**Solar panel washing drone: product brief**

**Who needs it and why**
- Contractors who clean solar parks and large roofs. Crews on foot are slow, and ground machines cannot reach every row.
- We want a six-rotor, battery-powered drone that carries its own water and washes panels from the air.

**Washing**
- 40 L of water on board.
- Pressure jets: 8 L/min in all, at 15 MPa.
- The jets sweep from side to side through at least 40 degrees, at least one pass a second.
- A fine low-pressure mist to wet the dirt first.
- Takes standard quarter-inch quick-change pressure-washer nozzles.
- The pilot sees the water left, to about a litre.

**Flying**
- One battery empties one tank and brings the drone back.
- It lands under control if one rotor stops.
- It takes off from a service lane 3.2 m wide.

**Handling**
- No more than 60 kg with battery and empty tank, so that two people can lift it.
- Packed for the van: under 900 mm wide and 1 m high, with nothing taken off.
- Unpacking and changing the battery need no tools.

**Environment**
- Outdoors in dust, sun and its own spray. Enclosures to IP56.

**Business**
- 100 a year.
- A premium product: lost working days cost the customer more than the purchase price does. Cost still matters, and tooling must suit the volume.
- Processes and suppliers are open.

## Design

**What the brief asks of the structure**

The drone may take off with 52 kg of machine and 40 kg of water: 92 × 9.81 / 6 = 150 N per rotor. The chosen motor and propeller give 152 N at 2,900 rpm and 6.6 N m, and 276 N at 3,900 rpm. I size arms and frame for 276 N.

**1. Six 908 mm propellers, driven directly**
- Larger propellers need less power, but the lane limits them. This ring is 2.73 m wide; with 1.1 m propellers it would grow to 3.3 m.
- Each motor is rated at 7 N m with a 12 N m peak, so no gearbox is needed. All six at peak lift 1.8 times the full weight.
- The nose and tail arms lie 43 mm above the side arms. Their discs pass those of the side rotors about 14 mm apart in plan.
- The side motors are rolled 6.5 degrees about their arms, each the way that helps its own reaction torque. In hover that adds 152 × sin 6.5° × 1.14 m = 20 N m of yaw to the 6.6 N m of drag torque.

**2. The tank hangs through the frame**
- Wholly below the frame, 40 L on a 270 × 290 mm base would be 511 mm deep. That leaves 83 mm under it, and the outlets alone are 57 mm long.
- Wholly on top, 40 L on a 400 × 300 mm base is 333 mm tall. With its cap it breaks the 1 m height limit.
- So a 270 mm wide belly drops between the rails, and a 408 mm wide shoulder rests above them on four load cells, which weigh the water.

**3. Long arms fold sideways, short arms fold down**
- A side motor is 798 mm from its hinge, and the hinge is 558 mm above the floor, so a side arm cannot fold down. The nose and tail motors are only 336 mm from theirs, and can.
- The side arms stand 30 degrees from square and fold 120 degrees, which lays them along the rails.
- On upright pins the front and rear tubes would meet in one plane. The pins lean 7 degrees: front arms rise into high rear clips, rear arms sink into low front clips, and 22 mm stays between the tubes.

**4. A union nut locks each fold**
- Peak bending at a side hinge is 276 N × 0.798 m = 220 N m. A single hook across the 66 mm joint would carry over 3 kN and work loose as it wears.
- Instead a fluted collar screws onto the fixed seat and draws two flat faces together. If its thinnest wall, 1.8 mm, ran all round and took all the bending, it would see about 42 MPa. An O-ring brakes its last turns.
- The side arms are 48 × 44 mm carbon tubes: 196 N m at the socket's end gives 61 MPa. Screws through the carbon hold the tubes and set each motor's roll.

**5. A frame of four box tubes**
- Rails and beams are 20 × 55 × 3 mm 6063 box, screwed to four milled 6061 corner blocks that also take the side arms and legs.
- The nose rotor twists its beam with 276 N × 0.523 m = 144 N m, or 72 N m at each end. A plug keeps each beam end square, and a tie holds its outer wall to the corner block.

**6. One servo swings two lances**
- Two servos could drift apart. One servo turns a pair of equal gears, and a crank and link on each gear move one lance. The lances swing in mirror, so their side forces cancel.
- A 12 mm crank on a 28 mm lever gives 45 degrees. I allow 0.5 N m at each lance: 2 × 0.5 × 12/28 = 0.43 N m at the servo, which is rated at 1.2 N m and limited to 0.6 N m.
- Four 0.5 mm nozzles pass 0.785 mm² × 173 m/s = 8.2 L/min before losses.
- Two bought spinning-disc heads under the front side motors make the mist.

**7. Power and water kept apart**
- In a loaded hover the rotors take 6 × 40 A and the pump 37 A: 277 A from one 67.5 V, 24 Ah pack.
- Each rotor has its own 100 A fuse, loom and throttle line. The flight bus never joins the bus that serves the wet equipment.
- Looms run inside rails and arms and through the hinge bores, with slack beyond each fold. The spray heads' hoses share the front arms.
- The pack slides down two guides onto a blind plug. The plug's head is a wear part, held by two screws.

**Making 100 a year**
- Rails, beams and cross tubes: sawn stock, drilled in jigs. Decks, cradle and pump brackets: laser-cut 5052, bent where needed.
- Hinge seats, sockets and collars: turned 6061, then milled where needed. This keeps thread, shoulder and bore true to one another.
- Pod saddles and caps: one 6063 extrusion for each section, sawn to 80 mm.
- Clips, tees and brackets: printed in PA12 powder. Their slanted bores would need many set-ups on a mill.
- Tank: rotationally moulded HDPE, which makes a large hollow body in a cheap mould.
- Blades: injection moulded PA6 with 30 % glass fibre, round an aluminium bush. 1,800 a year carry two moulds.
- Covers: vacuum-formed from ASA sheet, because injection moulds are costly for 100 sets. Ribs and screw bosses are printed in ASA and glued in. Each boss has an 18 mm foot: its 8.8 mm stem alone would give the glue about a quarter of that area.
- Bought: motors, controllers, carbon tubes, pump, servo, spray heads, pack, sensors and fittings.

**Assembly and service**
1. Slide the brackets and the gear case onto the cross tubes and the swing bar, join the leg loops with these, then add flow meter and strainer.
2. Set the corner blocks on the legs; screw on rails, beams, plugs, ties and clips.
3. Fit pump, cradle, decks, electronics and the potted power board.
4. Fit each hinge, collar and tube, then its pod, motor and controller.
5. Build the lance drive; fit pack and tank, then the covers with their ribs and bosses glued in.
6. Fit the propellers last, each built on the bench.

A controller lifts off with its motor in place, and one blade comes off with its own bolt. The rear cover lifts off over the aerials.

**Check against the brief**
- 40 L: to be tested. By my sum the tank holds about 40 L when full to the neck, with nothing to spare. If it falls short, its shoulder must grow.
- 8 L/min at 15 MPa: the pump is rated for it, but a loss of 3 % takes the nozzles' 8.2 L/min below 8. Slightly larger ones must be chosen by measured flow, then tested.
- Sweep: 45 degrees as drawn. A pass turns the crank 126 degrees, 0.32 s at the servo's 400 degrees a second; its speed against the hoses is to be tested.
- Mist: two heads fitted; wetting to be tested.
- Quarter-inch nozzles: met, with a quarter-inch quick socket at each of the four.
- Water left to a litre: to be tested, since hoses touch the tank.
- One battery per tank: to be tested. Rotor current falls with weight to the power 1.5, so with a 55.6 kg machine it averages about 180 A while the tank empties. With the pump, 217 A × 5 min = 18 Ah of 24. Whether the other 6 Ah cover the flights out and back, with a reserve, has to be worked out.
- One rotor stopped: missed, full or empty. With the opposite rotor idling, four must lift (55.6 + 40) × 9.81 / 4 = 234 N each when full, within their 276 N. But if that pair is a side one, the two side rotors left both turn the drone the same way, with 2 × (30 + 10) = 80 N m from tilt and drag, and it spins on its way down. Servos must turn the side pods about their arms, to 3 degrees past upright: 234 N × sin 3° × 1.14 m = 14 N m then outweighs each rotor's 10 N m of drag. Their weight, the lift left for steering and the gap between the discs have to be worked out.
- 3.2 m lane: 2.73 m fits, with about 0.23 m free on each side; take-off in gusts to be tested.
- 60 kg: to be weighed. The budget is 52 kg; my sum of the parts is nearer 55.6 kg, which raises the full hover to 156 N per rotor. The pod servos, larger motors and longer legs must fit in the 4.4 kg left.
- Packed size: met, about 0.8 m wide over the spread blades of nose and tail, and 0.85 m high.
- No tools: collars, thumb screws and plungers all work by hand; collar grip with wet gloves to be tested.
- IP56: to be tested. Sun: the tank needs a UV-stabilised HDPE, not specified yet.
- Volume: processes suit 100 a year. Cost: not costed; parts and tooling must be priced before release. Lost working days: wear life and repair times have to be worked out.

**Weak spots still open**
- Pack and pump put the centre of mass about 50 mm aft, so the rear motors hover slightly over their rated 7 N m when full, the tail's at about 7.3 N m. The tank bars the pack's way forward, so larger motors must go in before a full-tank hover test in summer heat.
- The blade shanks see about 50 MPa at full speed and need a spin and fatigue test. A thrown blade can kill: if soaked blades fail, they must be moulded with long carbon fibre.
- The nozzles hang only about 32 mm above a level floor, so a stone can strike them. The legs must grow; the packed height leaves 0.15 m for it.
- With a lance jammed at the end of its sweep, the servo's full 2.4 N m would push the link with 2.4 N m / 4.4 mm = 545 N and bend it: Euler's formula gives its M3 studs about 200 N. So the servo is limited to 0.6 N m, or 136 N at the link. That limit must still be tried with the hoses under pressure.

The model that follows still has fixed pods, the 7 N m motors and the short legs. I won't release it until all three are changed and the blades and motors have passed their tests.

design.py (build123d, millimetres) builds the pieces and their assembly, and ends with product, the parts list, where each made piece names the folder of its shop programs. Its other words: bodies: what moves as one, the first standing still; joins: how the copies of a body hold; joints: a tree, each at 0 in the pose drawn; stops: copies that meet at the end of a range; loops: pins that close a linkage; couples: gears, screws, belts and cables; cables: drawn only; order: each copy with the way it comes from, and how far; show: about six seconds of the product at work; bends: pressed aside as the other moves; carries: the load of its use; yearly: how many are made in a year; spec: the ratings, loads, sizes and flows of such a product; drives: what moves each axis; tools: tool points with their payload; balances: it walks, flies, swims or balances. Part 1 of 6:

FILE: design.py
"""Folding hexacopter that washes solar panels. The nose points to -y, the drone's left is +x."""
import functools
import math
from collections import defaultdict, namedtuple

from build123d import *


# ---- Arms
ARM_Z, ARM_ANGLE, ARM_ORIGIN = 558, 30, 188  # the side arms' axes cross the centre plane at y = +-ARM_ORIGIN
FACE_S, SPLIT_S, MOTOR_S = 210, 250, 1048  # along a side arm: corner block's face, hinge, motor
POD_ROLL, FOLD_LEAN, SIDE_FOLD = 6.5, 7, 120
END_Z, END_SPLIT, END_MOTOR, END_FOLD = 601, 498, 834, 100.5  # nose and tail arm
TUBE_WALL, TUBE_PAST_MOTOR, GLUE_GAP = 2, 28, 0.1

# ---- Folding joints
Joint = namedtuple("Joint", "tube sleeve barrel collar bore offset lug tongue play relief relief_depth pocket pin pin_d")  # the reliefs beside the tongue end short of the collar's shoulder and the ring's groove
SIDE_JOINT = Joint(tube=48, sleeve=55, barrel=58, collar=66, bore=24, offset=20, lug=7.5, tongue=20, play=1.1, relief=13, relief_depth=13, pocket=17.5, pin=32, pin_d=8)
END_JOINT = Joint(tube=38, sleeve=43, barrel=46, collar=54, bore=13, offset=13, lug=6, tongue=10, play=1.2, relief=12.5, relief_depth=12, pocket=12, pin=30, pin_d=6)
# A side tongue has a flanged bush from each face; the flanges bear on the fork. The unlocked arm's 23 N m presses their edges with 43 MPa, and with a 50 N hand at the motor 119 MPa
BUSH_WALL, SIDE_BUSH_L, BUSH_FLANGE = 1, 9.5, (13, 1)
LUG_LEAD, KNUCKLE_MOUTH, PIN_MOUTH = (1.5, 30), 0.4, 3  # the length and angle of the lead-in between a seat's lugs; the chamfers of a bush's hole and of a pin's
COLLAR_PITCH, COLLAR_IN, COLLAR_OUT = 1.5, -28, 22
THREAD_FROM, THREAD_TO, THREAD_SPARE, SHOULDER_X = -29, -18, 2, 14  # the collar is a union nut: it screws onto the seat and draws the socket home by its shoulder
LOCK_CORD, LOCK_GROOVE, LOCK_X, LIP_PLAY = 2, (1.5, 2.7), 17.5, 0.3  # an O-ring under the collar's lip, squeezed 17 %, brakes its last two turns and keeps the water out
FOLD_WASHER = (12, 6.1, 1.5)  # one on each side of a nose or tail tongue, squeezed 20 %: they brake the fold with about 4 N m
TUBE_SEAT, SOCKET_END, STUB_SEAT, SEAT_END, BORE_MOUTH = 24, 88, -34, -78, 2
KEY_HOLE, KEY_SPOT, MOUNT_KEY_Z, POD_KEY_X = 4.1, (8, 0.4), 48, -34.5  # M4 screws reach through the carbon at every clamp: they set each motor's roll and keep the tube in
DOWEL_D, DOWEL_L, DOWEL_R = 4, 10, 25  # two dowels set each side seat on its corner block
FLUTES, FLUTE_D, FLUTE_DEPTH, FLUTE_LENGTH = 16, 12, 1.2, 38
FLANGE, FLANGE_T, FLANGE_PITCH = 64, 6, 51
CLAMP_W, CLAMP_SEAT_WALL, CLAMP_WALL, CLAMP_GAP, CLAMP_EAR, CLAMP_EAR_T = 15, 1.5, 3.5, 1.5, 7, 6
SLIT_W, SLIT_LENGTH, PIN_D, BUSH_D, BUSH_L = 3, 42, 6, 8, 8

# ---- Motor pods, measured from the tube's axis under the motor
Pod = namedtuple("Pod", "r ear side top screw keel foot")  # the tube's radius; half widths and heights that follow from it
SIDE_POD, END_POD = (Pod(r, ear=r + 9, side=r + 6, top=r + 10, screw=r + 4.5, keel=-r - 7, foot=-r - 18) for r in (SIDE_JOINT.tube / 2, END_JOINT.tube / 2))
POD_HALF, POD_GAP, POD_WALL, POD_TABLE, POD_SCREW_X, POD_EAR, POD_BOSS = 40, 0.75, 3, 4, 27, 8, 8.8
FOOT_T, FOOT_HALF, FOOT_W, FOOT_SCREW = 5, 29, 21, (23, 16)
MOTOR_D, MOTOR_H, MOTOR_FINS_D, MOTOR_SCREW, MOTOR_SHAFT = 104, 45, 96, 16, 12
ESC_FROM, ESC_TO, ESC_W, ESC_Z, ESC_TOP = -184, -56, 24, -7, 18  # heights from the saddle's top
ESC_RING_X, ESC_EAR_Y, ESC_TAB, ESC_LEAD_X, LEAD_HOLE = -176, 21, (-36, 14), -130, 20
# The controller's nose lies on a fork that stays on the saddle. The motor's leads end in lugs on three terminals under a lid, so the controller lifts off with the motor in place
FORK_T, FORK_END, FORK_GAP, LID_SCREW = 3, -77, 16.5, (-72, 20.2)
LID_END, LID_Z, LID_SEAT, LID_WALL, TERMINAL_X, TERMINAL_Z, PHASE_Y = -90, 5.5, 9, 2, -80, 3, (-9.5, 0, 9.5)
LUG_RING, LUG_BARREL, LUG_T, PHASE_D = 8, (5, 7, 15), 1, 4  # the barrel's diameter, and its ends from the screw
# A loom ends in three slim sealed plugs under the controller, which pass every bore one behind the other: diameter, x and y
BULLETS, SIGNAL_PLUG, BULLET_L, BULLET_OUT, PLUG_GRIP = [(8, 0, 4.3), (8, 0, -4.3)], (5.5, -5.8, 0), 18, 2, 0.04
STALK_WAY, STALK_LINER = 14, (13.9, 12.5, 20)  # a sleeve lines the way of the spray head's lead and hose through the tube and the pod's cap
LAMP_X, LENS_D, LENS_H, LENS_WALL, LED_R = 50, 42, 18, 2, 10
ROD_AERIAL_Z, ROD_AERIAL_L = -36, 94

# ---- Propellers
PIVOT_R, POST_R, POST_D = 44, 18, 11
HUB_T, HUB_GAP, HUB_CAP_T, HUB_END, PIVOT_PILOT = 9, 14, 3, 11, (6.02, 3)  # each blade bolt's shoulder is let into the hub
ROOT_D, ROOT_T, ROOT_BUSH, BUSH_GROOVE, BLADE_BACK, BLADE_FORTH = 27, 11, (18.2, 6.05), (17.6, 3), 110, 121  # the eye is solid round a moulded-in bush
WASHER_D, WASHER_T = 22, 1
PRESSURE_SLEEVE, SLEEVE_HOLE, BLADE_SHOULDER = (9.95, 9), 10, 25  # it slides in the cap and takes the springs' push to the blade, so a blade is free once its own bolt is out
DISC_SPRING = (12.5, 6.2, 0.35, 0.8)  # outside, bore, thickness, free height. A pair under each bolt's head, squeezed 0.6, presses 147 N: 0.38 N m keeps the blade where it is set
BLADE_Z = HUB_T + WASHER_T + ROOT_T / 2
# At 3,900 rpm a blade pulls 3.3 kN: 17 MPa on the bush, 35 MPa across the eye, 50 MPa of pull and bending in the shank
# radius, chord, its middle behind the pivot's line, pitch angle, thickness, rise
BLADE_ROWS = [(50, 20, 0, 0, 9.6, 0), (64, 26, 0.5, 4, 8.4, 0), (80, 40, 4.5, 14, 6.4, 0), (102, 55, 9, 17, 4.7, 0.5), (128, 63, 10.5, 17, 4.4, 0.5), (160, 67, 9, 16, 4.4, 0),
              (200, 66, 7, 15, 4.4, 0), (250, 58, 5, 12, 4.2, -0.5), (300, 51, 4, 10, 3.9, -1), (350, 45, 3, 9, 3.5, -1.5),
              (395, 40, 3, 8, 3.1, -2), (423, 36, 2.5, 7, 2.8, -2.5), (443, 30, 2, 7, 2.4, -3), (454, 20, 2, 7, 2, -3.5)]
BLADE_EDGE, BLADE_CAMBER = 1, 0.03

# ---- Frame
FRAME_Z, BOX_W, BOX_H, BOX_WALL = 594, 20, 55, 3
FRAME_TOP = FRAME_Z + BOX_H
RAIL_X, RAIL_HALF, BEAM_Y, BEAM_HALF = 190, 261, 311, 164
RAIL_LINES, LINE_W, LINE_DEPTH = (FRAME_Z + 7, FRAME_TOP - 7), 2, 0.4  # two shallow grooves along each rail
BOLT_PITCH, CLAMP_BAR = 30, (46, 13, 4)  # a bar in the tube spreads the pull of each pair of corner bolts to its walls
RAIL_BOLTS, BEAM_BOLTS, HOSE_CLIP_Y = (252, 252 - BOLT_PITCH), (132, 132 - BOLT_PITCH), (-95, 20)
BACKING_T, RIVET_D, RIVET_L, RIVET_THREAD = 8, 7, 9.8, 3.5  # flush M5 rivet nuts in the thin walls, as set
LOW_ROW, HIGH_ROW = 610, 634  # the screws' heights in a box tube; the looms run between and above them
# A nose or tail rotor twists its beam with up to 72 N m at each end: a plug keeps the box square, and a tie holds its outer wall down on the corner block
TIE_X, TIE_W, TIE_T, TIE_Z = 152, 22, 4, (548, 570, LOW_ROW, HIGH_ROW)
PLUG_PLAY, PLUG_R = (1, 1.6), 2  # across and up the extruded bore, which strays by 0.7 and has round corners: the plug is bedded in gap-filling methacrylate
CORNER_LOW, CORNER_SLAB, CORNER_TAIL, CORNER_WINDOW, LEG_BOLT_Z, LEG_BOSS_X = 522, 14, 94, (152, 279), 548, (133, 178)
MOUNT_T, MOUNT_L, MOUNT_D, MOUNT_SCREWS = 8, 60, 46, [(x, z) for x in (-30, 30) for z in (5, 37)]
DECK_T, DECK_SCREWS = 3, (-70, -40, 40, 70)
DECK_TOP = FRAME_TOP + DECK_T
FRONT_BOSS, REAR_WELL, CHEEK_SCREWS = (120, -334), (122, 379), ((150, 333), (130, 352))
WELL_D, CLINCH_D = 36, 5.4  # the rear cover's thumb screws stand in two wells, below the tail rotor
CONTROLLER_AT, RADIO_AT, MODULE_EAR = (120, -286), (-120, -286), 37
CLIP_W, CLIP_WALL, CLIP_RIB, FRONT_CLIP_Y, REAR_CLIP_Y = 28, 7, 4, -160, 148
FRONT_CLIP_SCREWS, REAR_CLIP_SCREWS = (((y, LOW_ROW), (y, HIGH_ROW), (third, HIGH_ROW)) for y, third in ((-210, -150), (116, 100)))
CATCH_D, FRONT_CATCH, REAR_CATCH = 6, (9, 25), (9, 25.5)  # a rubber cord under each upper jaw, out and up from the folded tube's axis
LOW_JAW = 11  # the front clip's lower jaw carries the folded arm
SADDLE_Y, CELL_Y, GUIDE_Y, GUIDE_SCREWS = 70, -40, (-162, 191), (606, 640)
TANK_PLAY, GUIDE_SLOT = 3, 2.5  # at each end of the moulded tank, whose length strays by 3; each guide slides that far either way on its screws, and is set to the tank
GUIDE_T, GUIDE_WASHER = 5, (9, 0.8)  # each of a guide's screws has a captive washer, which bridges its slot and lies in a recess
GUIDE_HALF, HOLD_X, HOLD_Z, HOLD_BOSS, HOLD_INSERT = 26, 155, 640, 10, (6, 8)  # a thumb screw in each guide reaches into a dimple of the tank and holds it down, with 1 mm of play
BUTTON_CELL_D, TANK_KEY = 19, (140, 152, 672)  # a load cell in each saddle; a horn on each rear clip, on which a tank that is turned round stands 12 mm high
CELL_SCREWS = (CELL_Y - 28, CELL_Y + 28)

# ---- Battery cradle and pump
CRADLE_T, CRADLE_R, CRADLE_HALF, CRADLE_Z, CRADLE_FRONT, CRADLE_HEEL, CRADLE_TOP, CRADLE_TAB = 2.5, 3, 125, 532.5, 176, 282, 675, 100
TAB_SCREW_Z = (608, 638)
CRADLE_SCREWS = [(114, z) for z in TAB_SCREW_Z]
# The pack slides down two guides, which stand off its middle so that it goes in one way only, onto the plug; a plunger in each guide locks it
SLIDE_Y, SLIDE_W, SLIDE_T, SLIDE_FOOT, SLIDE_LEAD, SLIDE_PLAY, SLIDE_SCREWS = 246, 20, 8, 545, 13, 0.5, (560, 620)
LOCK_Z, LOCK_PIN = 654, (5, 6)
BATTERY, BATTERY_Y, BATTERY_Z = (248, 110, 210), 233, CRADLE_Z + CRADLE_T
HANDLE_BAR, HANDLE_WELL = (18, 11, 17), (108, 84, 22)  # the bar's width, underside and top; the well under it, which leaves the fingers 33
TRAY_HALF, TRAY_Z, TRAY_FRONT, TRAY_HEEL, TRAY_TAB, TRAY_SCREWS, TRAY_REST = 75, 416, 285, 372, 50, [(64, z) for z in TAB_SCREW_Z], (12, 292)
PUMP_Y, PUMP_FEET, BUFFER_D, BUFFER = 337, [(x, y) for x in (-48, 48) for y in (-24, 24)], 15, 10

BOARD, BOARD_LIFT, BOARD_HOLES = (176, 70, 3), 5.5, [(side * x, y) for side in (1, -1) for x, y in ((31.5, -32), (52, 31))]
BOARD_AT = Pos(0, 331, DECK_TOP + BOARD_LIFT)
POT_PLAY, POT_WALL, POT_FLOOR, POT_TOP, PARTS_H, POT_EAR, POT_EAR_T = 0.5, 2, 2, 16, 11, (100, 23), 3  # heights from the board's underside
RESIN_TOP, DAM_T, DAM_TOP, DAM_GRIP = 15, 3, 18, 0.3  # a rubber dam at each end, stretched over its three sockets, closes the tray's notch
FENCE_X, FENCE_TOP, FENCE_T = 34, 62, 3  # on both sides of the plug the tray's front wall stands up between the pack and the leads
BATTERY_PAD, POLE_X, POLE_POSTS = (0, -17), 16, [(5.5 * (k - 1.5), 5.5 * (row - 0.5)) for k in range(4) for row in range(2)]  # each pole of the plug's base stands on eight posts
PLUG_BODY, PLUG_NOSE, PLUG_BLADE, POST_HOLE = (57, 16, 20), (52, 12, 8), (16, 3, 14), 3.5
PLUG_BASE_H, PLUG_EAR, PLUG_EAR_T, BLADE_TAIL = 13, (20, -12.5), 3, 9  # the plug is a wear part: its blades' tails stand in the contacts of a base, and two screws hold it
PLUG_GUIDE, GUIDE_LEAD, GUIDE_TAPER, SLOT_PLAY, SLOT_MOUTH = 9, 10, (2.5, 6), 0.2, 1.5  # a guide pin stands 10 ahead of the blades and gathers 2.5 mm each way
SOCKET_X, SOCKET_Y, SOCKET_PITCH, SOCKET = 74, (-23, 0, 23), 10.9, (24, 21, 13)  # the rotors' sockets at both ends: their power pins, their length, width and height
FUSE_X, FUSE_Y, FUSE_PITCH, PUMP_FUSE, FUSE_HOLDER = 61.5, (-25.5, -6.5, 12.5), 11, (-41.5, -6.5), (18, 31)
FUSE_BOX_PAD, FUSE_BOX = (12, 2), (34, 13, 17)  # the six small fuses
PUMP_PAD, PUMP_PITCH, PUMP_SOCKET = (-41.5, -25.5), 8, (17, 22)  # upright sockets: diameter and height
TRUNK_PAD, SENSOR_PAD, SWITCH_PAD, SIGNAL_SOCKET = (-12.5, 2), (45, -11), (-25, 2), (11, 20)
FLIGHT_PAD, FLIGHT_SOCKET = (42, -26), (14, 20)
DECK_WAY = (112, 342)  # the pump's loom and the sensors' lead go down behind the rear beam, clear of the pack
SWITCH_Y, SWITCH_Z, SWITCH_D = 305, 622, 16  # the main switch looks out sideways from the right tail cheek, 107 outside the tail rotor's disc

# ---- Landing gear
LEG_D, LEG_WALL, LEG_LEAN, LEG_RAKE, SKID_X, SKID_Z = 25, 1.5, 10, 18.5, 248, 22
LEG_BORE, LEG_GRIP = 25.25, 0.75  # the socket in a corner block; a foot is that much tighter than the tube
SKID_HALF, ARCH_FOOT, ARCH_HALF, ARCH_Z, LEG_TOP, LEG_BEND = 404, 163, 95, 133, 576, 56
FOOT_Y, FOOT_L, LEG_CHAMFER = 267, 48, 0.8
CROSS_D, CROSS_WALL, UPPER_CROSS_Z, LOWER_CROSS_Z, CROSS_INSET, TEE_BOLT = 22, 1.5, 394, 219, 16, 31

# ---- Lance drive, in a frame on the swing bar: x across, y up the lances, z forward
BAR_D, BAR_Y, BAR_Z, BAR_TILT, BAR_HALF, BAR_BOLT = 18, -359, 226, 21, 171, 162
PIVOT_X, PIVOT_Y, LANCE_Z, LANCE_POSE, LANCE_LEVER, LANCE_SWEEP = 181.5, -4, 33, 8, 28, 22.5
GEAR_MODULE, GEAR_TEETH, GEAR_Y, GEAR_Z, GEAR_T, GEAR_BACKLASH = 1, 46, -40, 1, 10, 0.12
GEAR_X = GEAR_MODULE * GEAR_TEETH / 2
CRANK_R, CRANK_POSE, LINK_Z, BALL_W, ROD_END_L, ROD_END_THREAD = 12, 19, 16, 6, 21, 8
CASE_R, CASE_T, COVER_Z, CASE_RINGS, COVER_SCREW, SERVO_HEX = 28, 9, 24.5, (-40, -7), 19.5, 7
GEAR_SCREW_FLANGE = (9.4, 0.8)  # of the drive gear's ISO 7380-2 screw: it covers the corners of the hexagon
SERVO_HOLES, SERVO_EAR_Z = [(x, y) for x in (-21, 54) for y in (-9, 9)], -24
PIVOT_BLOCK, PIVOT_BACK, BOSS_L = (22, 20), 13.5, 19.8
LANCE_D, LANCE_BORE, LANCE_TOP, LANCE_END, PORT, PORT_PITCH = 10, 4, -2, -114, 10, 1
COUPLING_TOP, COUPLING_D, COUPLING_ROUND, COUPLING_L, COUPLING_AF, PORT_L = -103, 25, 33, 51, 21, 9
PORT_RING, RING_SEAT = (10, 1.5), (14, 1.15)  # an O-ring under each fitting's shoulder, squeezed 23 %
NOZZLE_BLOCK, NOZZLE_X, QUICK_L = (60, 20, 18), 14, 26

# ---- Tank
TANK_WALL, TANK_SEAT, TANK_BOTTOM, TANK_SIDE, TANK_SLOPE = 3.5, 660, 224, 135, 6.6
OUTLET, OUTLET_L, OUTLET_HOLE = (96, -88), 57, 24
VALVE_THREAD, VALVE_L, DRAIN_THREAD, DRAIN_SEAT = 14, 40, 20, (34, 7)  # a shut-off valve in each outlet's side, and a drain plug sunk in its foot
COARSE = {VALVE_THREAD: 2, DRAIN_THREAD: 2.5}
BASKET_D, BASKET_H, BASKET_RIM = 90, 70, (108, 2)  # it hangs in the filler neck
CAP_TOP, CAP_LEAN, CAP_D, CAP_H, CAP_ROOF, GASKET_T = (126, 87, 820), 21, 148, 27, 4.5, 2
NECK_D, NECK_BORE, CAP_THREAD, CAP_PITCH, CAP_THREAD_Z = 134, 114, 142, 3, -14
SCALE_Y, SCALE_Z, SCALE_STEP, SCALE_MARKS = 50, 266, 13.5, 21  # about 0.85 L from mark to mark

# ---- Covers: a point on each facet of the left half, and the way it faces
COVER_WALL, COVER_DRAFT, COVER_BLEND, SKIRT_Z = 2.5, 0.02, 8, 660
FRONT_FACETS = [((0, -397, 594), (0.11, -1, COVER_DRAFT)), ((205, -272, 594), (0.87, -0.5, COVER_DRAFT)), ((204, 0, 594), (1, 0, COVER_DRAFT)), ((203, 0, 665), (0.93, 0, 0.36)),
                ((0, -381, 656), (0, -0.33, 0.94)), ((0, 0, 724), (0, 0, 1)), ((181, -187, 724), (0.52, -0.28, 0.8)), ((0, -140, 660), (0, 1, COVER_DRAFT))]
BAY_STEPS = [(145, -255), (70, -300), (38, -314)]
BUMP_FACETS = [((0, -371, 661), (0, -0.83, 0.56)), ((0, -349, 693), (0, 0.2, 1)), ((0, -322, 680), (0, 0.8, 0.6))]
BUMP_SIDE, BUMP_GUSSET = [((17, 0, 680), (1, 0, 0.04))], [((17, -367, 661), (0.69, -0.58, 0.43)), ((17, -345, 690), (0.38, 0.25, 0.89))]
CAMERA_AT, CAMERA_WAY = (0, -358.5, 679.5), (0, -0.83, 0.56)
REAR_FACETS = [((0, 172, 668), (0, -1, 0.04)), ((0, 0, 772), (0, 0, 1)), ((178, 0, 775), (0.96, 0, 0.26)), ((208, 0, 594), (1, 0, COVER_DRAFT)), ((0, 265, 775), (0, 0.64, 0.77)),
               ((0, 343, 709), (0, 0.76, 0.65)), ((205, 272, 683), (0.74, 0.51, 0.44)), ((206, 272, 683), (0.9, 0.44, COVER_DRAFT)), ((0, 405, 637), (0, 1, COVER_DRAFT))]
REAR_SEAM = [(222, 596), (272, 683), (405, 637)]  # y, z of the line between the green cover and the black cheeks
# Both covers step in over the arm clips. The steps' walls are glued-in ribs, open at the top
FRONT_STEP, REAR_STEP, STEP_WALL = [(197, -216), (197, -176)], [(188, 173), (188, 204.5), (215, 204.5)], 1.2
TOWER, TOWER_D, TOWER_TOP = (168, 271), 52, 783
MAST_D, POST_SCREWS, POST_FOOT, POST_ROOF = 37, (210, 237), 5, 3  # the aerials stand on posts from the rails, and the cover lifts off over them

# ---- Standard screws: pitch, clearance hole, cap head's diameter, button head's diameter and height, key, nut across flats
Metric = namedtuple("Metric", "pitch clear head button dome key nut")
M = {3: Metric(0.5, 3.4, 5.5, 5.7, 1.65, 2.5, 5.5), 4: Metric(0.7, 4.5, 7, 7.6, 2.2, 3, 7), 5: Metric(0.8, 5.5, 8.5, 9.5, 2.75, 4, 8), 6: Metric(1, 6.6, 10, 10.5, 3.3, 5, 10)}

BLACK_METAL, GREY_METAL, BLACK_PLASTIC, CARBON, GREEN = "#232325 anodised", "#3c3c3e paint", "#1f1f20 plastic", "#38383a plastic", "#b4c63c plastic"
SCREW_BLACK, WHITE_HOSE, TANK_WHITE = "blackened steel", "#e0e0e0 plastic", "#d9d9d9 plastic"

X, Y, Z = Vector(1, 0, 0), Vector(0, 1, 0), Vector(0, 0, 1)
CUT, KEEP = Mode.SUBTRACT, Mode.INTERSECT
SIDES = (1, -1)
Bore = namedtuple("Bore", "d at way depth kind mouth", defaults=["drill", 0])  # kind: drill, flat, ream or tap; mouth: the diameter of its countersink


def sin(degrees):
    return math.sin(math.radians(degrees))


def cos(degrees):
    return math.cos(math.radians(degrees))


def tan(degrees):
    return math.tan(math.radians(degrees))


def polar(radius, degrees):
    return radius * cos(degrees), radius * sin(degrees)


def pitch_of(d):
    return M[d].pitch if d in M else COARSE.get(d, PORT_PITCH)


# ---- Features, each added to the piece that is being built
def block(x0, x1, y0, y1, z0, z1, mode=Mode.ADD):
    with Locations(((x0 + x1) / 2, (y0 + y1) / 2, (z0 + z1) / 2)):
        Box(abs(x1 - x0), abs(y1 - y0), abs(z1 - z0), mode=mode)


def rod(d, start, way, length, mode=Mode.ADD):
    with Locations(Plane(start, z_dir=way)):
        Cylinder(d / 2, length, align=(Align.CENTER, Align.CENTER, Align.MIN), mode=mode)


def outline(points, plane=Plane.XY, radius=0):
    """A polygon on a plane. A third number on a point rounds that corner."""
    corners = [tuple(p[:2]) for p in points]
    if sum(a[0] * b[1] - a[1] * b[0] for a, b in zip(corners, corners[1:] + corners[:1])) < 0:
        corners.reverse()
    with BuildSketch(plane) as sketch:
        Polygon(*corners, align=None)
        for point in points:
            if size := point[2] if len(point) > 2 else radius:
                fillet(sketch.vertices().sort_by_distance((*point[:2], 0))[0], size)
    return sketch.sketch


def rectangle(x0, x1, y0, y1):
    return [(x0, y0), (x1, y0), (x1, y1), (x0, y1)]


def both_sides(points):
    return [*points, *((-p[0], *p[1:]) for p in reversed(points) if p[0])]


def four(x, y):
    return [(v * x, w * y) for v in SIDES for w in SIDES]


def prism(points, plane, length, radius=0, mode=Mode.ADD):
    extrude(outline(points, plane, radius), length, dir=plane.z_dir, mode=mode)


def turned(profile, axis=Axis.Z, mode=Mode.ADD):
    """Revolves (diameter, place along the axis) pairs."""
    plane = Plane(axis.position, x_dir=axis.direction, z_dir=Plane(axis.position, z_dir=axis.direction).x_dir)
    revolve(outline([(along, d / 2) for d, along in profile], plane), axis, mode=mode)


def drilled(holes):
    """Threads stand at their major diameter, with three pitches of tap drill under them; a reamed hole is drilled a millimetre deeper."""
    holes = list(holes)
    pilots = [hole._replace(d=hole.d - pitch_of(hole.d), depth=hole.depth + 3 * pitch_of(hole.d)) for hole in holes if hole.kind == "tap"]
    pilots += [hole._replace(d=hole.d - 0.2, depth=hole.depth + 1) for hole in holes if hole.kind == "ream"]
    for tools in filter(None, (holes, pilots)):
        add([Solid.make_cylinder(hole.d / 2, hole.depth, Plane(hole.at, z_dir=hole.way)) for hole in tools], mode=CUT)
    for hole in holes:
        if hole.mouth:
            add(Solid.make_cone(hole.mouth / 2, hole.d / 2 - 0.1, (hole.mouth - hole.d) / 2 + 0.1, Plane(hole.at, z_dir=hole.way)), mode=CUT)


def faceted(facets, inset=0.0, floor=None):
    """The solid behind the facets and their mirror images."""
    with BuildPart() as body:
        block(-600, 600, -600, 600, floor or 0, 1000)
        for point, way in facets:
            for side in SIDES if way[0] else (1,):
                normal = Vector(side * way[0], *way[1:]).normalized()
                split(bisect_by=Plane(Vector(side * point[0], *point[1:]) - normal * inset, z_dir=normal), keep=Keep.BOTTOM)
    return body.part


def across(y):
    """A plane at that y, drawn in x and z, that extrudes toward -y."""
    return Plane.XZ.offset(-y)


def mirrored(part, side):
    with BuildPart() as other:
        add(part if side > 0 else part.mirror(Plane.YZ))
    return other.part


def point(place, *local):
    return (place * Pos(*local)).position


def heading(place, local):
    return point(place, *local) - place.position


# ---- Where the arms, legs and lances lie
def side_arm(sx, sy):
    """On the arm's axis at the hinge, x outward."""
    return Pos(0, sy * ARM_ORIGIN, ARM_Z) * Rot(0, 0, 90 - sx * (90 - sy * ARM_ANGLE)) * Pos(SPLIT_S, 0, 0)


def side_hinge(sx, sy):
    """Its y points the way the arm folds: a front arm back and up, a rear arm forward and down."""
    return side_arm(sx, sy) * Rot(sx * FOLD_LEAN + (180 if sx == sy else 0), 0, 0)


def folded_tube(sy, y):
    """Square to a folded left arm, where its axis passes y: x is the way that it swings out, y is up."""
    folded = side_hinge(1, sy) * Pos(0, SIDE_JOINT.offset, 0) * Rot(0, 0, SIDE_FOLD) * Pos(0, -SIDE_JOINT.offset, 0)
    way = heading(folded, X)
    return Plane(folded.position + way * ((y - folded.position.Y) / way.Y), x_dir=heading(folded, -Y), z_dir=sy * way)


def on_leg(z, sx=1, sy=1):
    return Vector(sx * (SKID_X - (z - SKID_Z) * tan(LEG_LEAN)), sy * (SKID_HALF - (z - SKID_Z) * tan(LEG_RAKE)), z)


def up_leg(sx=1, sy=1):
    return (on_leg(LEG_TOP, sx, sy) - on_leg(SKID_Z, sx, sy)).normalized()


def tee_place(z, sx=1, sy=1):
    """On a leg's axis: x along the cross tube toward the middle, y square to both tubes."""
    up = up_leg(sx, sy)
    return Plane(on_leg(z, sx, sy), x_dir=(-sx, 0, 0), z_dir=(0, up.Y, up.Z)).location


BAR = Pos(0, BAR_Y, BAR_Z) * Rot(90 - BAR_TILT, 0, 0)
CAP = Pos(*CAP_TOP) * Rot(TANK_SLOPE, 0, 0) * Rot(0, CAP_LEAN, 0)


def lance_place(side):
    return Pos(side * PIVOT_X, PIVOT_Y, LANCE_Z) * Rot(0, 0, -side * LANCE_POSE)


def crank_pin(side):
    return Vector(side * (GEAR_X - CRANK_R * sin(CRANK_POSE)), GEAR_Y - CRANK_R * cos(CRANK_POSE), LINK_Z)


def lance_pin(side):
    return point(lance_place(side), 0, -LANCE_LEVER, LINK_Z - LANCE_Z)


LINK_LENGTH = (lance_pin(1) - crank_pin(1)).length


# ======== Frame
def box_section():
    with BuildSketch() as section:
        Rectangle(BOX_W, BOX_H)
        Rectangle(BOX_W - 2 * BOX_WALL, BOX_H - 2 * BOX_WALL, mode=CUT)
    return section.sketch


KEY_WAY = 13


def bolted_down(x, y):
    """A screw hole in a box tube's floor, and the way in for its head and key."""
    return [Bore(KEY_WAY, (x, y, FRAME_TOP), -Z, BOX_WALL + 5), Bore(M[6].clear, (x, y, FRAME_Z), Z, BOX_WALL + 1)]


RAIL_SCREWS = (*FRONT_CLIP_SCREWS, *REAR_CLIP_SCREWS, (SADDLE_Y, HIGH_ROW))


def rail_holes(side):
    outer, inner, wall = side * (RAIL_X + BOX_W / 2), side * (RAIL_X - BOX_W / 2), BOX_WALL + 2
    return [*(hole for y in RAIL_BOLTS for end in SIDES for hole in bolted_down(side * RAIL_X, end * y)),
            *(Bore(RIVET_D, (outer, y, z), -side * X, wall) for y, z in RAIL_SCREWS),
            *(Bore(3, (inner, y, z), side * X, wall, "tap") for y in GUIDE_Y for z in GUIDE_SCREWS),
            *(Bore(3, (side * RAIL_X, y, FRAME_TOP), -Z, wall, "tap") for y in (*CELL_SCREWS, *POST_SCREWS)),
            *(Bore(3, (side * RAIL_X, y, FRAME_Z), Z, wall, "tap") for y in HOSE_CLIP_Y)]


def make_rail(side):
    with BuildPart() as rail:
        extrude(Plane((side * RAIL_X, 0, FRAME_Z + BOX_H / 2), x_dir=X, z_dir=Y) * box_section(), RAIL_HALF, both=True)
        for z in RAIL_LINES:
            block(side * (RAIL_OUT - LINE_DEPTH), side * RAIL_OUT, -RAIL_HALF, RAIL_HALF, z - LINE_W / 2, z + LINE_W / 2, CUT)
        drilled(rail_holes(side))
    return rail.part


BEAM_OUT, BEAM_IN = BEAM_Y + BOX_W / 2, BEAM_Y - BOX_W / 2
BEAM_CABLE_Z, BEAM_WAY = END_Z + 8, 20
BEAM_HOLES = [*(hole for x in BEAM_BOLTS for side in SIDES for hole in bolted_down(side * x, BEAM_Y)),
              *(Bore(3, (x, BEAM_Y, FRAME_TOP), -Z, BOX_WALL + 2, "tap") for x in DECK_SCREWS),
              *(Bore(M[5].clear, (x, BEAM_OUT, END_Z + z), -Y, BOX_W + 1) for x, z in MOUNT_SCREWS),
              *(Bore(RIVET_D, (side * x, BEAM_IN, z), Y, BOX_WALL + 2) for x, z in CRADLE_SCREWS for side in SIDES),
              *(Bore(RIVET_D, (side * x, BEAM_OUT, z), -Y, BOX_WALL + 2) for x, z in TRAY_SCREWS for side in SIDES),
              *(Bore(M[5].clear, (side * TIE_X, BEAM_OUT, z), -Y, BOX_WALL + 2) for z in TIE_Z[2:] for side in SIDES),
              Bore(BEAM_WAY, (0, BEAM_OUT, BEAM_CABLE_Z), -Y, BOX_W + 1)]


def make_cross_beam():
    with BuildPart() as beam:
        extrude(Plane((0, BEAM_Y, FRAME_Z + BOX_H / 2), x_dir=Y, z_dir=X) * box_section(), BEAM_HALF, both=True)
        drilled(BEAM_HOLES)
    return beam.part


Plate = namedtuple("Plate", "corners t holes")
BEAM_TIE = Plate(rectangle(-TIE_W / 2, TIE_W / 2, TIE_Z[0] - 7, TIE_Z[-1] + 7), TIE_T, [(M[5].clear, 0, z, "drill") for z in TIE_Z])
CORNER_BAR = Plate(rectangle(-CLAMP_BAR[0] / 2, CLAMP_BAR[0] / 2, -CLAMP_BAR[1] / 2, CLAMP_BAR[1] / 2), CLAMP_BAR[2], [(M[6].clear, end * BOLT_PITCH / 2, 0, "drill") for end in SIDES])
BACKING_PLATE = Plate(rectangle(-38, 38, FRAME_Z - END_Z - 4, FRAME_TOP - END_Z), BACKING_T, [(LEAD_HOLE + GLUE_GAP, 0, BEAM_CABLE_Z - END_Z, "drill"), *((5, x, y, "tap") for x, y in MOUNT_SCREWS)])


def plate_outline(plate):
    return outline(plate.corners, radius=2)


def plate_holes(plate):
    return [Bore(d, (x, y, plate.t), -Z, plate.t + 2, kind) for d, x, y, kind in plate.holes]


def make_plate(plate):
    with BuildPart() as flat:
        extrude(plate_outline(plate), plate.t)
        drilled(plate_holes(plate))
    return flat.part


# The plug lies along x, with the face that the tie's screws draw onto the beam's outer wall at z = 0
PLUG_H, PLUG_T = BOX_H - 2 * BOX_WALL - PLUG_PLAY[1], BOX_W - 2 * BOX_WALL - PLUG_PLAY[0]
PLUG_HOLES = [Bore(5, (0, z, 0), -Z, PLUG_T + 2, "tap", 5.6) for z in TIE_Z[2:]]


def plug_section():
    middle = FRAME_Z + BOX_H / 2
    return outline(rectangle(middle - PLUG_H / 2, middle + PLUG_H / 2, -PLUG_T, 0), Plane.YZ.offset(TIE_W / 2), PLUG_R)


def make_beam_plug():
    with BuildPart() as plug:
        extrude(plug_section(), TIE_W, dir=-X)
        drilled(PLUG_HOLES)
    return plug.part


def corner_outline(side, slab):
    """The rear left block from above: its top slab, or the walls and the leg's boss that hang under it."""
    face, edge = point(side_arm(1, 1), FACE_S - SPLIT_S, 0, 0), RAIL_X + BOX_W / 2
    arm_face = [(face.X - (BEAM_OUT - face.Y) * tan(ARM_ANGLE), BEAM_OUT), (edge, face.Y - (edge - face.X) / tan(ARM_ANGLE))]
    middle = [(edge, 218, 6), (176, 196, 6), (131, 196, 6), (131, BEAM_IN, 9)] if slab else \
             [(edge, 242, 3), (LEG_BOSS_X[1], 242, 9), (LEG_BOSS_X[1], 204, 3), (170, 198, 3), (LEG_BOSS_X[0], 198, 6), (LEG_BOSS_X[0], 255, 6), (187, 255, 9), (160.5, BEAM_IN, 9)]
    return outline([(side * x, *rest) for x, *rest in [(CORNER_TAIL, BEAM_OUT), *arm_face, *middle, (CORNER_TAIL, BEAM_IN)]], Plane.XY.offset(FRAME_Z))


def corner_gusset(side):
    """What is cut from under the tail that carries the cross beam."""
    return [(side * x, z) for x, z in [(CORNER_TAIL - 5, CORNER_LOW - 5), (158, CORNER_LOW - 5), (CORNER_TAIL - 5, 570)]]


def corner_holes(side):
    arm, half = side_arm(side, 1), FLANGE_PITCH / 2
    inward, up, bolt = heading(arm, -X), up_leg(side), on_leg(LEG_BOLT_Z, side)
    return [Bore(24, (side * CORNER_WINDOW[0], CORNER_WINDOW[1], FRAME_Z), -Z, CORNER_SLAB + 1, "flat"),
            *(Bore(6, (side * x, y, FRAME_Z), -Z, 12, "tap") for x, y in [*((x, BEAM_Y) for x in BEAM_BOLTS), (RAIL_X, RAIL_BOLTS[0])]),
            Bore(6, (side * RAIL_X, RAIL_BOLTS[1], FRAME_Z), -Z, CORNER_SLAB + 2, "tap"),
            Bore(SIDE_JOINT.bore, point(arm, FACE_S - SPLIT_S, 0, 0), inward, 20, "flat"),
            *(Bore(5, point(arm, FACE_S - SPLIT_S, v * half, w * half), inward, 8, "tap") for v in SIDES for w in SIDES),
            *(Bore(DOWEL_D, point(arm, FACE_S - SPLIT_S, 0, end * DOWEL_R), inward, DOWEL_L / 2 + 0.5, "ream", DOWEL_D + 0.6) for end in SIDES),
            *(Bore(5, (side * TIE_X, BEAM_OUT, z), -Y, 12, "tap") for z in TIE_Z[:2]),
            Bore(LEG_BORE, on_leg(LEG_TOP, side) - up * 66, up, 66),
            Bore(M[5].clear, (side * LEG_BOSS_X[1], bolt.Y, bolt.Z), -side * X, 24), Bore(5, (side * LEG_BOSS_X[0], bolt.Y, bolt.Z), side * X, 15, "tap")]


def make_corner_block(side):
    with BuildPart() as corner:
        extrude(corner_outline(side, slab=True), CORNER_SLAB, dir=-Z)
        extrude(corner_outline(side, slab=False), FRAME_Z - CORNER_LOW, dir=-Z)
        prism(corner_gusset(side), across(BEAM_OUT + 1), BOX_W + 12, mode=CUT)
        drilled(corner_holes(side))
    return corner.part


MOUNT_HOLES = [Bore(M[5].clear, (x, z, MOUNT_T), -Z, MOUNT_T) for x, z in MOUNT_SCREWS]
MOUNT_FLOOR, MOUNT_WAY = 4, 32


def key_screw(at, way):
    """A spot face on a round wall, and the thread under it."""
    return [Bore(KEY_SPOT[0], at, way, KEY_SPOT[1], "flat"), Bore(4, at + way * KEY_SPOT[1], way, 6, "tap")]


MOUNT_KEYS = [key_screw(Vector(side * MOUNT_D / 2, 0, MOUNT_KEY_Z), -side * X) for side in SIDES]


def mount_flange():
    return outline([(38, FRAME_TOP - END_Z, 6), (-38, FRAME_TOP - END_Z, 6), (-38, -6, 8), (-16, -26, 8), (16, -26, 8), (38, -6, 8)])


def make_stub_mount():
    with BuildPart() as mount:
        extrude(mount_flange(), MOUNT_T)
        rod(MOUNT_D, (0, 0, 0), Z, MOUNT_L)
        rod(END_JOINT.tube + GLUE_GAP, (0, 0, MOUNT_FLOOR), Z, MOUNT_L, CUT)
        rod(MOUNT_WAY, (0, 0, 0), Z, MOUNT_L, CUT)
        drilled([*MOUNT_HOLES, *MOUNT_KEYS[0], *MOUNT_KEYS[1]])
    return mount.part


def deck_holes(rear):
    top = [(M[3].clear, x, (1 if rear else -1) * BEAM_Y, "drill") for x in DECK_SCREWS]
    if rear:
        top += [(CLINCH_D, side * REAR_WELL[0], REAR_WELL[1], "drill") for side in SIDES] + [(BEAM_WAY, side * DECK_WAY[0], DECK_WAY[1], "drill") for side in SIDES]
        top += [(M[3].clear, side * x, y, "drill") for side in SIDES for x, y in CHEEK_SCREWS] + [(3, x, BOARD_AT.position.Y + y, "tap") for x, y in four(*POT_EAR)]
    else:
        top += [(M[4].clear, side * FRONT_BOSS[0], FRONT_BOSS[1], "drill") for side in SIDES]
        top += [(3, x + end * MODULE_EAR, y, "tap") for x, y in (CONTROLLER_AT, RADIO_AT) for end in SIDES]
    return [Bore(d, (x, y, DECK_TOP), -Z, DECK_T + 2, kind) for d, x, y, kind in top]


def deck_outline(rear):
    half = [(104, 298), (118, 322), (160, 322), (160, 340), (132, 386)] if rear else [(76, -301), (76, -262), (172, -262), (172, -312), (150, -343)]
    return outline(both_sides(half), Plane.XY.offset(FRAME_TOP), 4)


def make_deck(rear):
    with BuildPart() as deck:
        extrude(deck_outline(rear), DECK_T)
        drilled(deck_holes(rear))
    return deck.part


def channel(half, web_z, tip_z):
    """A bent U of sheet in x and z: half its inner width, the outer face of its web, the ends of its legs."""
    inner_z = web_z + math.copysign(CRADLE_T, tip_z - web_z)
    return [(half, tip_z), (half, inner_z, CRADLE_R), (-half, inner_z, CRADLE_R), (-half, tip_z), (-half - CRADLE_T, tip_z),
            (-half - CRADLE_T, web_z, CRADLE_R + CRADLE_T), (half + CRADLE_T, web_z, CRADLE_R + CRADLE_T), (half + CRADLE_T, tip_z)]


# A hanger is a bent U, or half of one, whose sides end in tabs that are screwed to the rear beam. Its sides are drawn in y and z, from the floor's rear edge round to its front edge
Hanger = namedtuple("Hanger", "inner half floor_z floor_y side window floor_windows face toward tab screws side_holes floor_holes")
TAB_Z, BEND_OUT = (FRAME_Z + 4, FRAME_TOP - 2), CRADLE_T + CRADLE_R
CRADLE = Hanger(0, CRADLE_HALF, CRADLE_Z, (CRADLE_FRONT, CRADLE_HEEL),
                [(CRADLE_HEEL, 560), (BEAM_IN - BEND_OUT - 4, 590), (BEAM_IN - BEND_OUT - 4, TAB_Z[0]), (BEAM_IN - BEND_OUT, TAB_Z[0]), (BEAM_IN - BEND_OUT, TAB_Z[1]),
                 (284, TAB_Z[1]), (270, CRADLE_TOP), (CRADLE_FRONT, CRADLE_TOP)],
                rectangle(190, 230, 556, 650), [rectangle(side * 12, side * 100, 200, 260) for side in SIDES], BEAM_IN, 1, CRADLE_TAB, CRADLE_SCREWS,
                [(PORT + 0.5, SLIDE_Y, LOCK_Z), *((M[4].clear, SLIDE_Y, z) for z in SLIDE_SCREWS)], [])
TRAY = Hanger(3, TRAY_HALF, TRAY_Z, (TRAY_FRONT, TRAY_HEEL),
              [(TRAY_HEEL, TRAY_Z + BEND_OUT), (416, 458), (402, 526), (352, 600), (344, TAB_Z[1]), (BEAM_OUT + BEND_OUT, TAB_Z[1]), (BEAM_OUT + BEND_OUT, TAB_Z[0]), (BEAM_OUT + BEND_OUT + 4, TAB_Z[0]),
               (BEAM_OUT + BEND_OUT + 4, 590), (312, 545), (TRAY_FRONT, 515)],
              [(297, 452), (319, 431), (355, 431), (379, 452), (379, 494), (357, 514), (317, 514), (297, 494)], [], BEAM_OUT, -1, TRAY_TAB, TRAY_SCREWS, [],
              [*((M[4].clear, x, PUMP_Y + y) for x, y in PUMP_FEET), *((M[4].clear, side * TRAY_REST[0], TRAY_REST[1]) for side in SIDES)])
WINDOW_R = 4


def make_hanger(hanger):
    half, face, toward, across_both = hanger.half, hanger.face, hanger.toward, Plane.YZ.offset(-200)
    tab = [(half, face - toward * (BEND_OUT + 1)), (half, face - toward * CRADLE_T, CRADLE_R), (hanger.tab, face - toward * CRADLE_T), (hanger.tab, face),
           (half + CRADLE_T, face, BEND_OUT), (half + CRADLE_T, face - toward * (BEND_OUT + 1))]
    with BuildPart() as sheet:
        prism(channel(half, hanger.floor_z, CRADLE_TOP), across(450), 300)
        prism([*((y, hanger.floor_z - 1) for y in hanger.floor_y), *hanger.side], across_both, 400, mode=KEEP)
        for side in SIDES:
            prism([(side * x, *rest) for x, *rest in tab], Plane.XY.offset(TAB_Z[0]), TAB_Z[1] - TAB_Z[0])
        prism(hanger.window, across_both, 400, WINDOW_R, CUT)
        for window in hanger.floor_windows:
            prism(window, Plane.XY.offset(hanger.floor_z), CRADLE_T, WINDOW_R, CUT)
        drilled([*(Bore(M[5].clear, (side * x, face, z), -toward * Y, CRADLE_T) for x, z in hanger.screws for side in SIDES), *(Bore(d, (-200, y, z), X, 400) for d, y, z in hanger.side_holes),
                 *(Bore(d, (x, y, hanger.floor_z), Z, CRADLE_T) for d, x, y in hanger.floor_holes)])
    return sheet.part


SLIDE_HALF = [(SLIDE_W / 2, SLIDE_FOOT), (SLIDE_W / 2, CRADLE_TOP - SLIDE_LEAD), (4, CRADLE_TOP)]
BATTERY_GUIDE = Plate(both_sides(SLIDE_HALF), SLIDE_T, [(PORT, 0, LOCK_Z, "tap"), *((4, 0, z, "tap") for z in SLIDE_SCREWS)])


def make_pump_bracket(side):
    with BuildPart() as bracket:
        add(make_hanger(TRAY))
        split(bisect_by=Plane.YZ.offset(TRAY.inner))
    return mirrored(bracket.part, side)


RAIL_OUT, CLIP_BASE, CLIP_MOUTH = RAIL_X + BOX_W / 2, 4, SIDE_JOINT.tube + 0.4


def clip_ring(front):
    return folded_tube(1, FRONT_CLIP_Y) if front else folded_tube(-1, REAR_CLIP_Y)


def catch_place(front, side):
    ring = clip_ring(front)
    start, way = ((side * v.X, v.Y, v.Z) for v in (ring.from_local_coords((*(FRONT_CATCH if front else REAR_CATCH), -CLIP_W / 2)), ring.z_dir))
    return Plane(start, z_dir=way).location

def make_arm_clip(front, side):
    """An open ring whose mouth follows the folding arm; its outside is drawn in x and in the height above the ring's centre."""
    ring, screws = clip_ring(front).offset(-CLIP_W / 2 - 2), FRONT_CLIP_SCREWS if front else REAR_CLIP_SCREWS
    centre, half = clip_ring(front).origin, CLIP_MOUTH / 2
    plane = Plane((0, centre.Y, centre.Z), x_dir=X, z_dir=(0, -cos(FOLD_LEAN), -sin(FOLD_LEAN))).offset(-CLIP_W / 2)
    back, jaw, tip, rail = centre.X - half, half + CLIP_WALL, centre.X + (18 if front else 15), FRAME_Z - centre.Z
    mouth = [(-half, half, half - 0.1), (12.5, half), (22, half + 4)]
    with BuildPart() as clip:
        if front:
            prism([(RAIL_OUT, rail + 50), (RAIL_OUT + 3, rail + 50), (222, jaw + 10, 14), (tip, jaw + 8, 2), (tip, -half - LOW_JAW, 2), (back - LOW_JAW - 2, -half - LOW_JAW, 30), (RAIL_OUT, rail - 6)], plane, CLIP_W)
            for start in (CLIP_RIB, (CLIP_W + CLIP_RIB) / 2):  # pockets between the three ribs
                for low, high in ((jaw + 46, jaw + 68), (jaw + 72, jaw + 100)):
                    prism([(217 - low * 0.1, low), (240, low), (240, high), (217 - high * 0.1, high)], plane.offset(start), (CLIP_W - 3 * CLIP_RIB) / 2, mode=CUT)
                prism([(tip - 5, jaw + 6), (tip - 5, jaw + 42), (213 - jaw * 0.1, jaw + 42), (219, jaw + 8, 14)], plane.offset(start), (CLIP_W - 3 * CLIP_RIB) / 2, mode=CUT)
            block(RAIL_OUT, RAIL_OUT + CLIP_BASE, -220, -141, FRAME_Z + 2, FRAME_TOP - 1)
            block(RAIL_OUT, RAIL_OUT + 8, -143, -137, FRAME_Z + 2, FRAME_TOP - 1)
        else:
            prism([(RAIL_OUT, rail + 60), (back, rail + 58), (tip, jaw + 3, 2), (centre.X + 6, -jaw, 2), (back - 9, -jaw, 24), (RAIL_OUT, rail + 4)], plane, CLIP_W)
            block(RAIL_OUT, RAIL_OUT + CLIP_BASE, 90, REAR_CLIP_Y + CLIP_W / 2, FRAME_Z + 2, FRAME_TOP + 7)
            prism([(RAIL_OUT, FRAME_Z + 2), (RAIL_OUT + 12, FRAME_Z + 12), (RAIL_OUT + 12, FRAME_TOP - 4), (RAIL_OUT, FRAME_TOP + 7)], across(109), 3)
            prism([(RAIL_X - 8, FRAME_TOP), (RAIL_OUT + 1, FRAME_TOP), (RAIL_OUT + 1, FRAME_TOP + 7), (RAIL_X + 3, TANK_KEY[2], 2), (RAIL_X - 8, TANK_KEY[2], 2)], across(TANK_KEY[1]), TANK_KEY[1] - TANK_KEY[0])
        prism([*mouth, *((x, -y, *r) for x, y, *r in mouth[::-1])], ring, CLIP_W + 4, mode=CUT)
        rod(CATCH_D + GLUE_GAP, ring.from_local_coords(FRONT_CATCH if front else REAR_CATCH), ring.z_dir, CLIP_W + 4, CUT)
        drilled(Bore(M[5].clear, (RAIL_OUT, *screw), X, CLIP_BASE) for screw in screws)
    return mirrored(clip.part, side)


HOSE_D, BYPASS_D, SUCTION_D, HOSE_LANE, BYPASS_LANE = 11, 8, 12, (200, FRAME_Z - 8), (181, FRAME_Z - 6.5)


def make_hose_clip():
    """The hoses are laid into two slots, which the rail then closes."""
    with BuildPart() as clip:
        prism(rectangle(BYPASS_LANE[0] - 6.5, HOSE_LANE[0] + 8, FRAME_Z - 16, FRAME_Z), across(5), 10, 1.5)
        for d, (x, z) in ((HOSE_D + 1, HOSE_LANE), (BYPASS_D + 1, BYPASS_LANE)):
            rod(d, (x, 5, z), -Y, 10, CUT)
            block(x - d / 2, x + d / 2, -5, 5, z, FRAME_Z, CUT)
        drilled([Bore(M[3].clear, (RAIL_X, 0, FRAME_Z), -Z, 16)])
    return clip.part


def make_tank_saddle():
    """Carries a load cell, which stands on the rail and a millimetre proud."""
    top = TANK_SEAT - FRAME_Z - 1
    with BuildPart() as saddle:
        prism([(-BOX_W / 2, BOX_H), (BOX_W / 2, BOX_H), (BOX_W / 2, -3), (BOX_W / 2 + CLIP_BASE, -3, 2), (BOX_W / 2 + CLIP_BASE, top, 3), (-BOX_W / 2, top)], across(7), 14)
        rod(BUTTON_CELL_D + 5, (0, 0, BOX_H), Z, top - BOX_H)
        drilled([Bore(BUTTON_CELL_D + 2 * GLUE_GAP, (0, 0, BOX_H), Z, top), Bore(4, (0, 0, BOX_H + 4.5), -Y, BUTTON_CELL_D), Bore(M[5].clear, (BOX_W / 2, 0, HIGH_ROW - FRAME_Z), X, CLIP_BASE)])
    return saddle.part


def hold_spot(toward, back=0):
    return Vector(HOLD_X - RAIL_X + BOX_W / 2, toward * (GUIDE_HALF - back), HOLD_Z)


def make_tank_guide(toward):
    """Stands on a rail's inner face (x = 0) and keeps the tank, which lies toward +y or -y, from sliding along it."""
    horn = [(-30, 645, 1), (-22, 645), (-10, 660, 2), (2, 660, 2), (6, 646), (6, 628), (12, 622), (12, FRAME_Z + 2, 2), (-GUIDE_HALF, FRAME_Z + 2), (-30, 616)]
    with BuildPart() as guide:
        block(-GUIDE_T, 0, -GUIDE_HALF, GUIDE_HALF, FRAME_Z + 2, FRAME_TOP + 6)
        prism([(0, FRAME_Z + 2), (-35, FRAME_Z + 2, 4), (-35, FRAME_TOP + 6, 4), (0, FRAME_TOP + 6)], across(toward * (GUIDE_HALF - 2) + 2), 4)
        prism([(0, FRAME_Z + 2), (-38, FRAME_Z + 2), (-38, 645), (0, FRAME_TOP + 6)], across(-toward * (GUIDE_HALF - 2) + 2), 4)
        block(-38, 0, -toward * (GUIDE_HALF - 2), toward * (GUIDE_HALF - 4), FRAME_Z + 24, FRAME_Z + 28)
        prism([(toward * y, *rest) for y, *rest in horn], Plane.YZ.offset(-41), 4)
        for z in (626, 636):  # ribs
            block(-42.5, -41, -toward * 29, -toward * 19, z, z + 2)
        rod(14, hold_spot(toward), -toward * Y, HOLD_BOSS)
        drilled([Bore(HOLD_INSERT[0], hold_spot(toward), -toward * Y, HOLD_INSERT[1]), Bore(M[5].clear, hold_spot(toward), -toward * Y, HOLD_BOSS)])
        washer, t = GUIDE_WASHER
        for x, width, depth in ((0, M[3].clear, GUIDE_T), (t - GUIDE_T, washer + 1, t), (-37, 6.5, 4)):  # the screws' slots, their washers' recesses, and the key's way to them
            with BuildSketch(Plane.YZ.offset(x)):
                with Locations(*((0, z) for z in GUIDE_SCREWS)):
                    SlotCenterToCenter(2 * GUIDE_SLOT, width)
            extrude(amount=-depth, mode=CUT)
    return guide.part


# ======== Landing gear
LEG_AT = Pos(SKID_X, 0, SKID_Z) * Rot(0, -LEG_LEAN, 0)  # the left loop lies flat in this place's y and z


def leg_corners():
    half = [on_leg(LEG_TOP), on_leg(SKID_Z), Vector(SKID_X, ARCH_FOOT, SKID_Z), Vector(on_leg(ARCH_Z).X, ARCH_HALF, ARCH_Z)]
    return [point(LEG_AT.inverse(), p.X, end * p.Y, p.Z) for end in SIDES for p in half[::end]]


def through_tube(place, d, x=0):
    return Bore(M[4].clear, point(place, x, -d / 2 - 1, 0), heading(place, Y), d + 2)


LEG_HOLES = [*(through_tube(LEG_AT.inverse() * tee_place(z, 1, end), LEG_D) for z in (UPPER_CROSS_Z, LOWER_CROSS_Z) for end in SIDES),
             *(Bore(M[5].clear, point(LEG_AT.inverse(), *on_leg(LEG_BOLT_Z, 1, end) + X * 15), heading(LEG_AT.inverse(), -X), 30) for end in SIDES)]


def make_leg_loop():
    with BuildPart() as leg:
        with BuildLine() as path:
            FilletPolyline(*leg_corners(), radius=LEG_BEND)
        with BuildSketch(Plane(path.wire() @ 0, x_dir=X, z_dir=path.wire() % 0)):
            Circle(LEG_D / 2)
            Circle(LEG_D / 2 - LEG_WALL, mode=CUT)
        sweep(path=path.wire())
        chamfer([rim for rim in leg.faces().filter_by(GeomType.PLANE).edges() if rim.radius > LEG_D / 2 - 0.1], LEG_CHAMFER)
        drilled(LEG_HOLES)
    return leg.part


def make_foot():
    ribs = [(d, z) for middle in (-11, 0, 11) for d, z in ((2 * SKID_Z, middle - 2.5), (37, middle - 1.2), (37, middle + 1.2), (2 * SKID_Z, middle + 2.5))]
    with BuildPart() as foot:
        turned([(LEG_D - LEG_GRIP, -FOOT_L / 2), (34, -FOOT_L / 2), (2 * SKID_Z, -19), *ribs, (2 * SKID_Z, 19), (34, FOOT_L / 2), (LEG_D - LEG_GRIP, FOOT_L / 2)])
    return foot.part


def cross_half(z):
    return on_leg(z).X - CROSS_INSET


def cross_holes(z, rear):
    """A bolt for each tee, and on a rear tube a level one for its bracket."""
    return [through_tube(Pos(), CROSS_D, side * (on_leg(z).X - TEE_BOLT)) for side in SIDES] + [through_tube(Rot(-LEG_RAKE, 0, 0), CROSS_D)] * rear


def make_cross_tube(z, rear):
    with BuildPart() as tube:
        rod(CROSS_D, (-cross_half(z), 0, 0), X, 2 * cross_half(z))
        rod(CROSS_D - 2 * CROSS_WALL, (-cross_half(z), 0, 0), X, 2 * cross_half(z), CUT)
        drilled(cross_holes(z, rear))
    return tube.part


TEE_D, TEE_PAD = 31, 15.5


def make_tee():
    leg = heading(tee_place(SKID_Z).inverse(), up_leg())
    with BuildPart() as tee:
        rod(TEE_D, leg * -20, leg, 40)
        rod(CROSS_D + 6, (0, 0, 0), X, 42)
        for x in (0, TEE_BOLT):
            rod(10, (x, -TEE_PAD - 0.5, 0), Y, 2 * TEE_PAD + 1)
        rod(LEG_D + 0.3, leg * -30, leg, 60, CUT)
        drilled([Bore(CROSS_D + 0.3, (42, 0, 0), -X, 42 - CROSS_INSET, mouth=CROSS_D + 3)])
        drilled(through_tube(Pos(), 40, x) for x in (0, TEE_BOLT))
    return tee.part


RADAR_TILT, RADAR_SCREW_Z, METER_Y, REST_Z = 14, 20, -16, TRAY_Z - UPPER_CROSS_Z


def make_meter_bracket():
    with BuildPart() as bracket:
        rod(CROSS_D + 9, (-18, 0, 0), X, 36)
        block(-25, 25, METER_Y, METER_Y + 4, -26, 12)
        block(-6, 6, -TEE_PAD - 0.5, TEE_PAD + 0.5, -6, 6)
        block(-18, 18, 0, 19, 8, REST_Z)  # the pump brackets rest here
        rod(CROSS_D + 0.3, (-18, 0, 0), X, 36, CUT)
        drilled([through_tube(Pos(), 40), *(Bore(M[3].clear, (side * 20, METER_Y, -21), Y, 4) for side in SIDES)])
        drilled(Bore(3.1, (side * TRAY_REST[0], TRAY_REST[1] - on_leg(UPPER_CROSS_Z).Y, REST_Z), -Z, 11) for side in SIDES)
    return bracket.part


def radar_place():
    return Pos(0, 31, 2) * Rot(RADAR_TILT, 0, 0)


def make_radar_bracket():
    with BuildPart() as bracket:
        rod(CROSS_D + 9, (-20, 0, 0), X, 40)
        rod(10, (0, -TEE_PAD - 0.5, 0), Y, 2 * TEE_PAD + 1)
        prism(rectangle(-36, 36, -42, 14), Plane.XY.offset(-24), 4, 6)
        for side in SIDES:
            prism([(-30, -21), (14, -21), (34, -12), (24, 26), (4, 10)], Plane.YZ.offset(side * 17 - 2), 4)
            block(side * 7, side * 17, -36, -16, -25, -19, CUT)
        with Locations(radar_place()):
            block(-30, 30, -4, 0, -14, 26)
            block(-40, 40, 0, 30, -40, 40, CUT)
        rod(12, (0, TEE_PAD + 0.5, 0), Y, 20, CUT)
        rod(CROSS_D + 0.3, (-30, 0, 0), X, 60, CUT)
        drilled([through_tube(Pos(), 34), *(Bore(M[3].clear, (side * 29, -24, -24), Z, 4) for side in SIDES)])
        drilled(Bore(M[3].clear, point(radar_place(), side * 25, 0, RADAR_SCREW_Z), heading(radar_place(), -Y), 4) for side in SIDES)
    return bracket.part


# ======== Folding joints: x runs outward from the faces that meet, the pin stands along z at y = offset
def clamp_seat(joint):
    return joint.tube + 2 * CLAMP_SEAT_WALL


def thread_d(joint):
    return joint.barrel + 2


def fork_half(joint):
    return joint.tongue / 2 + joint.play


def lock_groove_d(joint):
    return joint.sleeve - 2 * LOCK_GROOVE[0]


def seat_profile(joint):
    """Outside, from the lugs back over the collar's thread; then the bore, from the back forward."""
    thread = thread_d(joint)
    nose = [(joint.barrel - 1, joint.lug), (joint.barrel, joint.lug - 0.5), (joint.barrel, THREAD_TO + 1), (thread, THREAD_TO), (thread, THREAD_FROM)]
    if joint is SIDE_JOINT:
        back, relief = FACE_S - SPLIT_S, [(thread - 2.2, THREAD_FROM), (thread - 2.2, THREAD_FROM - 3), (thread, THREAD_FROM - 3)]
        return [*nose, *relief, (thread, back + FLANGE_T), (88, back + FLANGE_T), (88, back)], [(40, back), (40, -27), (joint.bore, -21), (joint.bore, joint.lug)]
    return [*nose, (joint.sleeve, THREAD_FROM), (joint.sleeve, SEAT_END + CLAMP_W), (clamp_seat(joint), SEAT_END + CLAMP_W), (clamp_seat(joint), SEAT_END)], \
           [(joint.tube + 1, SEAT_END), (joint.tube + 0.1, SEAT_END + 0.8), (joint.tube + 0.1, STUB_SEAT), (32, STUB_SEAT), (32, -23), (20, -20), (joint.bore, -18.7), (joint.bore, joint.lug)]
